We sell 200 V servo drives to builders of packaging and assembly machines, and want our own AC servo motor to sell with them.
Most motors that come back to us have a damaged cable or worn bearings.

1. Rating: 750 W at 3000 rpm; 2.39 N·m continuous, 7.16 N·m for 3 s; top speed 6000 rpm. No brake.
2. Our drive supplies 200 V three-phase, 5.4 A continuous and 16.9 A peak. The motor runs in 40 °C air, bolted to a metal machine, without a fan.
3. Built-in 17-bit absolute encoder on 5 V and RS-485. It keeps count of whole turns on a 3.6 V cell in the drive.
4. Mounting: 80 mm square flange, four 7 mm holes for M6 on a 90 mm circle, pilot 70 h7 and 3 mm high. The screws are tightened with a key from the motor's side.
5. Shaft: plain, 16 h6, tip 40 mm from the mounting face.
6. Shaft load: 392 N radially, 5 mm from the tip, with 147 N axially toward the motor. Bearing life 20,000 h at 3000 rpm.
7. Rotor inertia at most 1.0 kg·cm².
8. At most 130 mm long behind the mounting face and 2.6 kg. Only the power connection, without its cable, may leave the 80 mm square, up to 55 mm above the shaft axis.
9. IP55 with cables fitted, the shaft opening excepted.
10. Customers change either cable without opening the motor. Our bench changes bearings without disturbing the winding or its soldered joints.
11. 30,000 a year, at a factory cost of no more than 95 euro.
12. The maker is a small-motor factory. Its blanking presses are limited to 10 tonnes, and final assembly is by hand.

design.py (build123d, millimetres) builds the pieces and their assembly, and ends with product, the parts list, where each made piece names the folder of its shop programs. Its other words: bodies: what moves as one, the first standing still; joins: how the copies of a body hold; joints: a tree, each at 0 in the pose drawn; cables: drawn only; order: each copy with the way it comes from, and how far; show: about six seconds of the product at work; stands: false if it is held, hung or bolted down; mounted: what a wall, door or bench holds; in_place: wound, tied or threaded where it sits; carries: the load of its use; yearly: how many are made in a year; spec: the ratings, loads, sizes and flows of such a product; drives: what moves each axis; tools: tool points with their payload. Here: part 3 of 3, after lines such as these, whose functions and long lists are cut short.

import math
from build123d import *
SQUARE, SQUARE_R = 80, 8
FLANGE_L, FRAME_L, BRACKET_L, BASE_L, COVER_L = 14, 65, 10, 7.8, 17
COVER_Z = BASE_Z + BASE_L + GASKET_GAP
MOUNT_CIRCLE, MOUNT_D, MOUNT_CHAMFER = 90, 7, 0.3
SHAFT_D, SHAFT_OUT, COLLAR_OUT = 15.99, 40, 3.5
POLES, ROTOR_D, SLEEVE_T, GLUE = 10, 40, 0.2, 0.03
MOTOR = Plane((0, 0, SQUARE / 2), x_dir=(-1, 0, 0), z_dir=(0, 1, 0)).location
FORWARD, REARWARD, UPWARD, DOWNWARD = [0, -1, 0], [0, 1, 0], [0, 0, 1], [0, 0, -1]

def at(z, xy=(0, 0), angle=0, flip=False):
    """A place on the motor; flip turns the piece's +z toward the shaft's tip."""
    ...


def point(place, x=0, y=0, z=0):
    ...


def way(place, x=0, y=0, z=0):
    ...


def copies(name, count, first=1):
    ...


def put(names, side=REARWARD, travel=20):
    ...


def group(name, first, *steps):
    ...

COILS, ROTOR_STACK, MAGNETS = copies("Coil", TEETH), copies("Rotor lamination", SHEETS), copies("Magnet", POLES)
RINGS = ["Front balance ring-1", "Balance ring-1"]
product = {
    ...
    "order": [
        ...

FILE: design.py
        # The adhesive is spread under and over the magnets, and cures once the sleeve is on; it is one step here
        group("rotor", "Shaft-1", put(RINGS[0], travel=70), put("@rotor core", travel=70),
              *[put(magnet, way(at(0, angle=k * 360 / POLES), x=1), 10) for k, magnet in enumerate(MAGNETS)], {"put": ["Magnet adhesive-1"], "in_place": "poured"},
              put(RINGS[1], travel=30), put("Magnet sleeve-1", travel=70), put(["Rear bearing inner ring-1", "Rear bearing outer ring-1"])),
        # The liner stands in the die and the bracket is cast round it, not pushed on
        group("bracket", "Bearing liner-1", put("Rear bracket-1"), put("Rear O-ring-1", FORWARD, 10), put("Wave washer-1", FORWARD)),
        group("base", "Encoder base-1", put(copies("Insert", 3)), put("LED-1"), put("Base O-ring-1", FORWARD, 5)),
        group("hub", "Encoder hub-1", put("Turn-count magnet-1")),
        group("read head", "Photodiode array-1", put("Grating-1", FORWARD)),  # the chip's maker aligns the grating on the diodes
        group("board", "Encoder board-1", put("@read head", FORWARD), put("Board header-1")),
        # The pins stand in the mould and the sockets are moulded round them, not pushed on
        {"group": "power socket", "steps": [{"put": copies("Power pin", 4)}, put("Power socket-1", UPWARD), put(copies("Plug insert", 2), UPWARD)]},
        {"group": "encoder socket", "steps": [{"put": copies("Signal pin", 7)}, put("Encoder socket-1"), put(copies("Plug insert", 2, 3))]},
        # The signal wires are soldered into their cups on the bench; the board plug then passes through the cover's window
        group("cover", "Encoder cover-1", put(copies("Insert", 2, 4), UPWARD), put(copies("Insert", 2, 6)), put("Encoder gasket-1"), put("@encoder socket"), put(copies("Encoder socket screw", 2))),
        {"put": ["Flange-1"]}, put("Front O-ring-1"), put(["Front bearing inner ring-1", "Front bearing outer ring-1"], FORWARD, 25), put("@rotor", travel=65),
        put("Circlip-1", FORWARD, 50), put("Bearing cover-1", FORWARD, 50), put(copies("Bearing cover screw", 3), FORWARD),
        # The lead plug stands upright on its leads while bracket and base pass over it, is laid into its fork, and then takes the earth lead's contact
        put("@stator", travel=85), put("@bracket", travel=40), put(copies("Tie bolt", 4), travel=85), put("Earth lug-1"), put("Earth washer-1"), put("Earth screw-1"),
        put("@base", travel=40), put(copies("Base screw", 3)), put("@lead plug"), put("Crimp contact-4", DOWNWARD, 10),
        # The shim is picked by gauging the shaft's shoulder from the board's posts, which holds the optical gap to 0.1.
        # The disc is pushed on centre to 0.003 under a camera while the shaft turns in its own bearings, and its glue is then cured by ultraviolet light
        put("Hub shim-1"), put("@hub"), put("Hub screw-1"), put("Code disc-1"),
        put("@board"), put(copies("Board screw", 3)), put("Board plug-1", way(MOTOR, x=1), 8), put("Cover gasket-1"), put("@cover"), put(copies("Cover screw", 4), travel=30),
        # The power socket plugs in last and comes out first, so the cover is never tied to a power lead.
        # Direct current from U to V and W then holds the rotor on a pole, and the encoder stores that angle, and the turn counter's, as its zero
        put("Power gasket-1", UPWARD), put("@power socket", UPWARD), put(copies("Power socket screw", 2), UPWARD),
    ],
    "show": [{"move": {"shaft": 90}, "seconds": 0.7}, {"move": {"shaft": 180}, "seconds": 0.7}, {"move": {"shaft": 360}, "seconds": 0.8},
             {"move": {"shaft": 1440}, "seconds": 2, "steady": True}, {"move": {"shaft": 0}, "seconds": 2}],
    "carries": [{"on": ["Shaft-1"], "newtons": 392}],
    "stands": False, "mounted": ["Flange-1"],
    # IP55 holds with both cable plugs screwed down on their seals, and leaves out the shaft's opening, which has no oil seal
    "spec": {
        "size": [SQUARE, SHAFT_OUT + COVER_Z + COVER_L, None], "grams": 2300, "volts": 200, "watts": 750, "ip": 55, "mates": [["Flange-1", f"PCD {MOUNT_CIRCLE}"]],
        "loads": [{"on": "Shaft-1", "newtons": 392, "way": [0, 0, -1], "at": point(MOTOR, z=5 - SHAFT_OUT)}, {"on": "Shaft-1", "newtons": 147, "way": REARWARD, "at": point(MOTOR, z=-SHAFT_OUT)},
                  {"joint": "shaft", "newton_metres": 7.16}],
    },
}
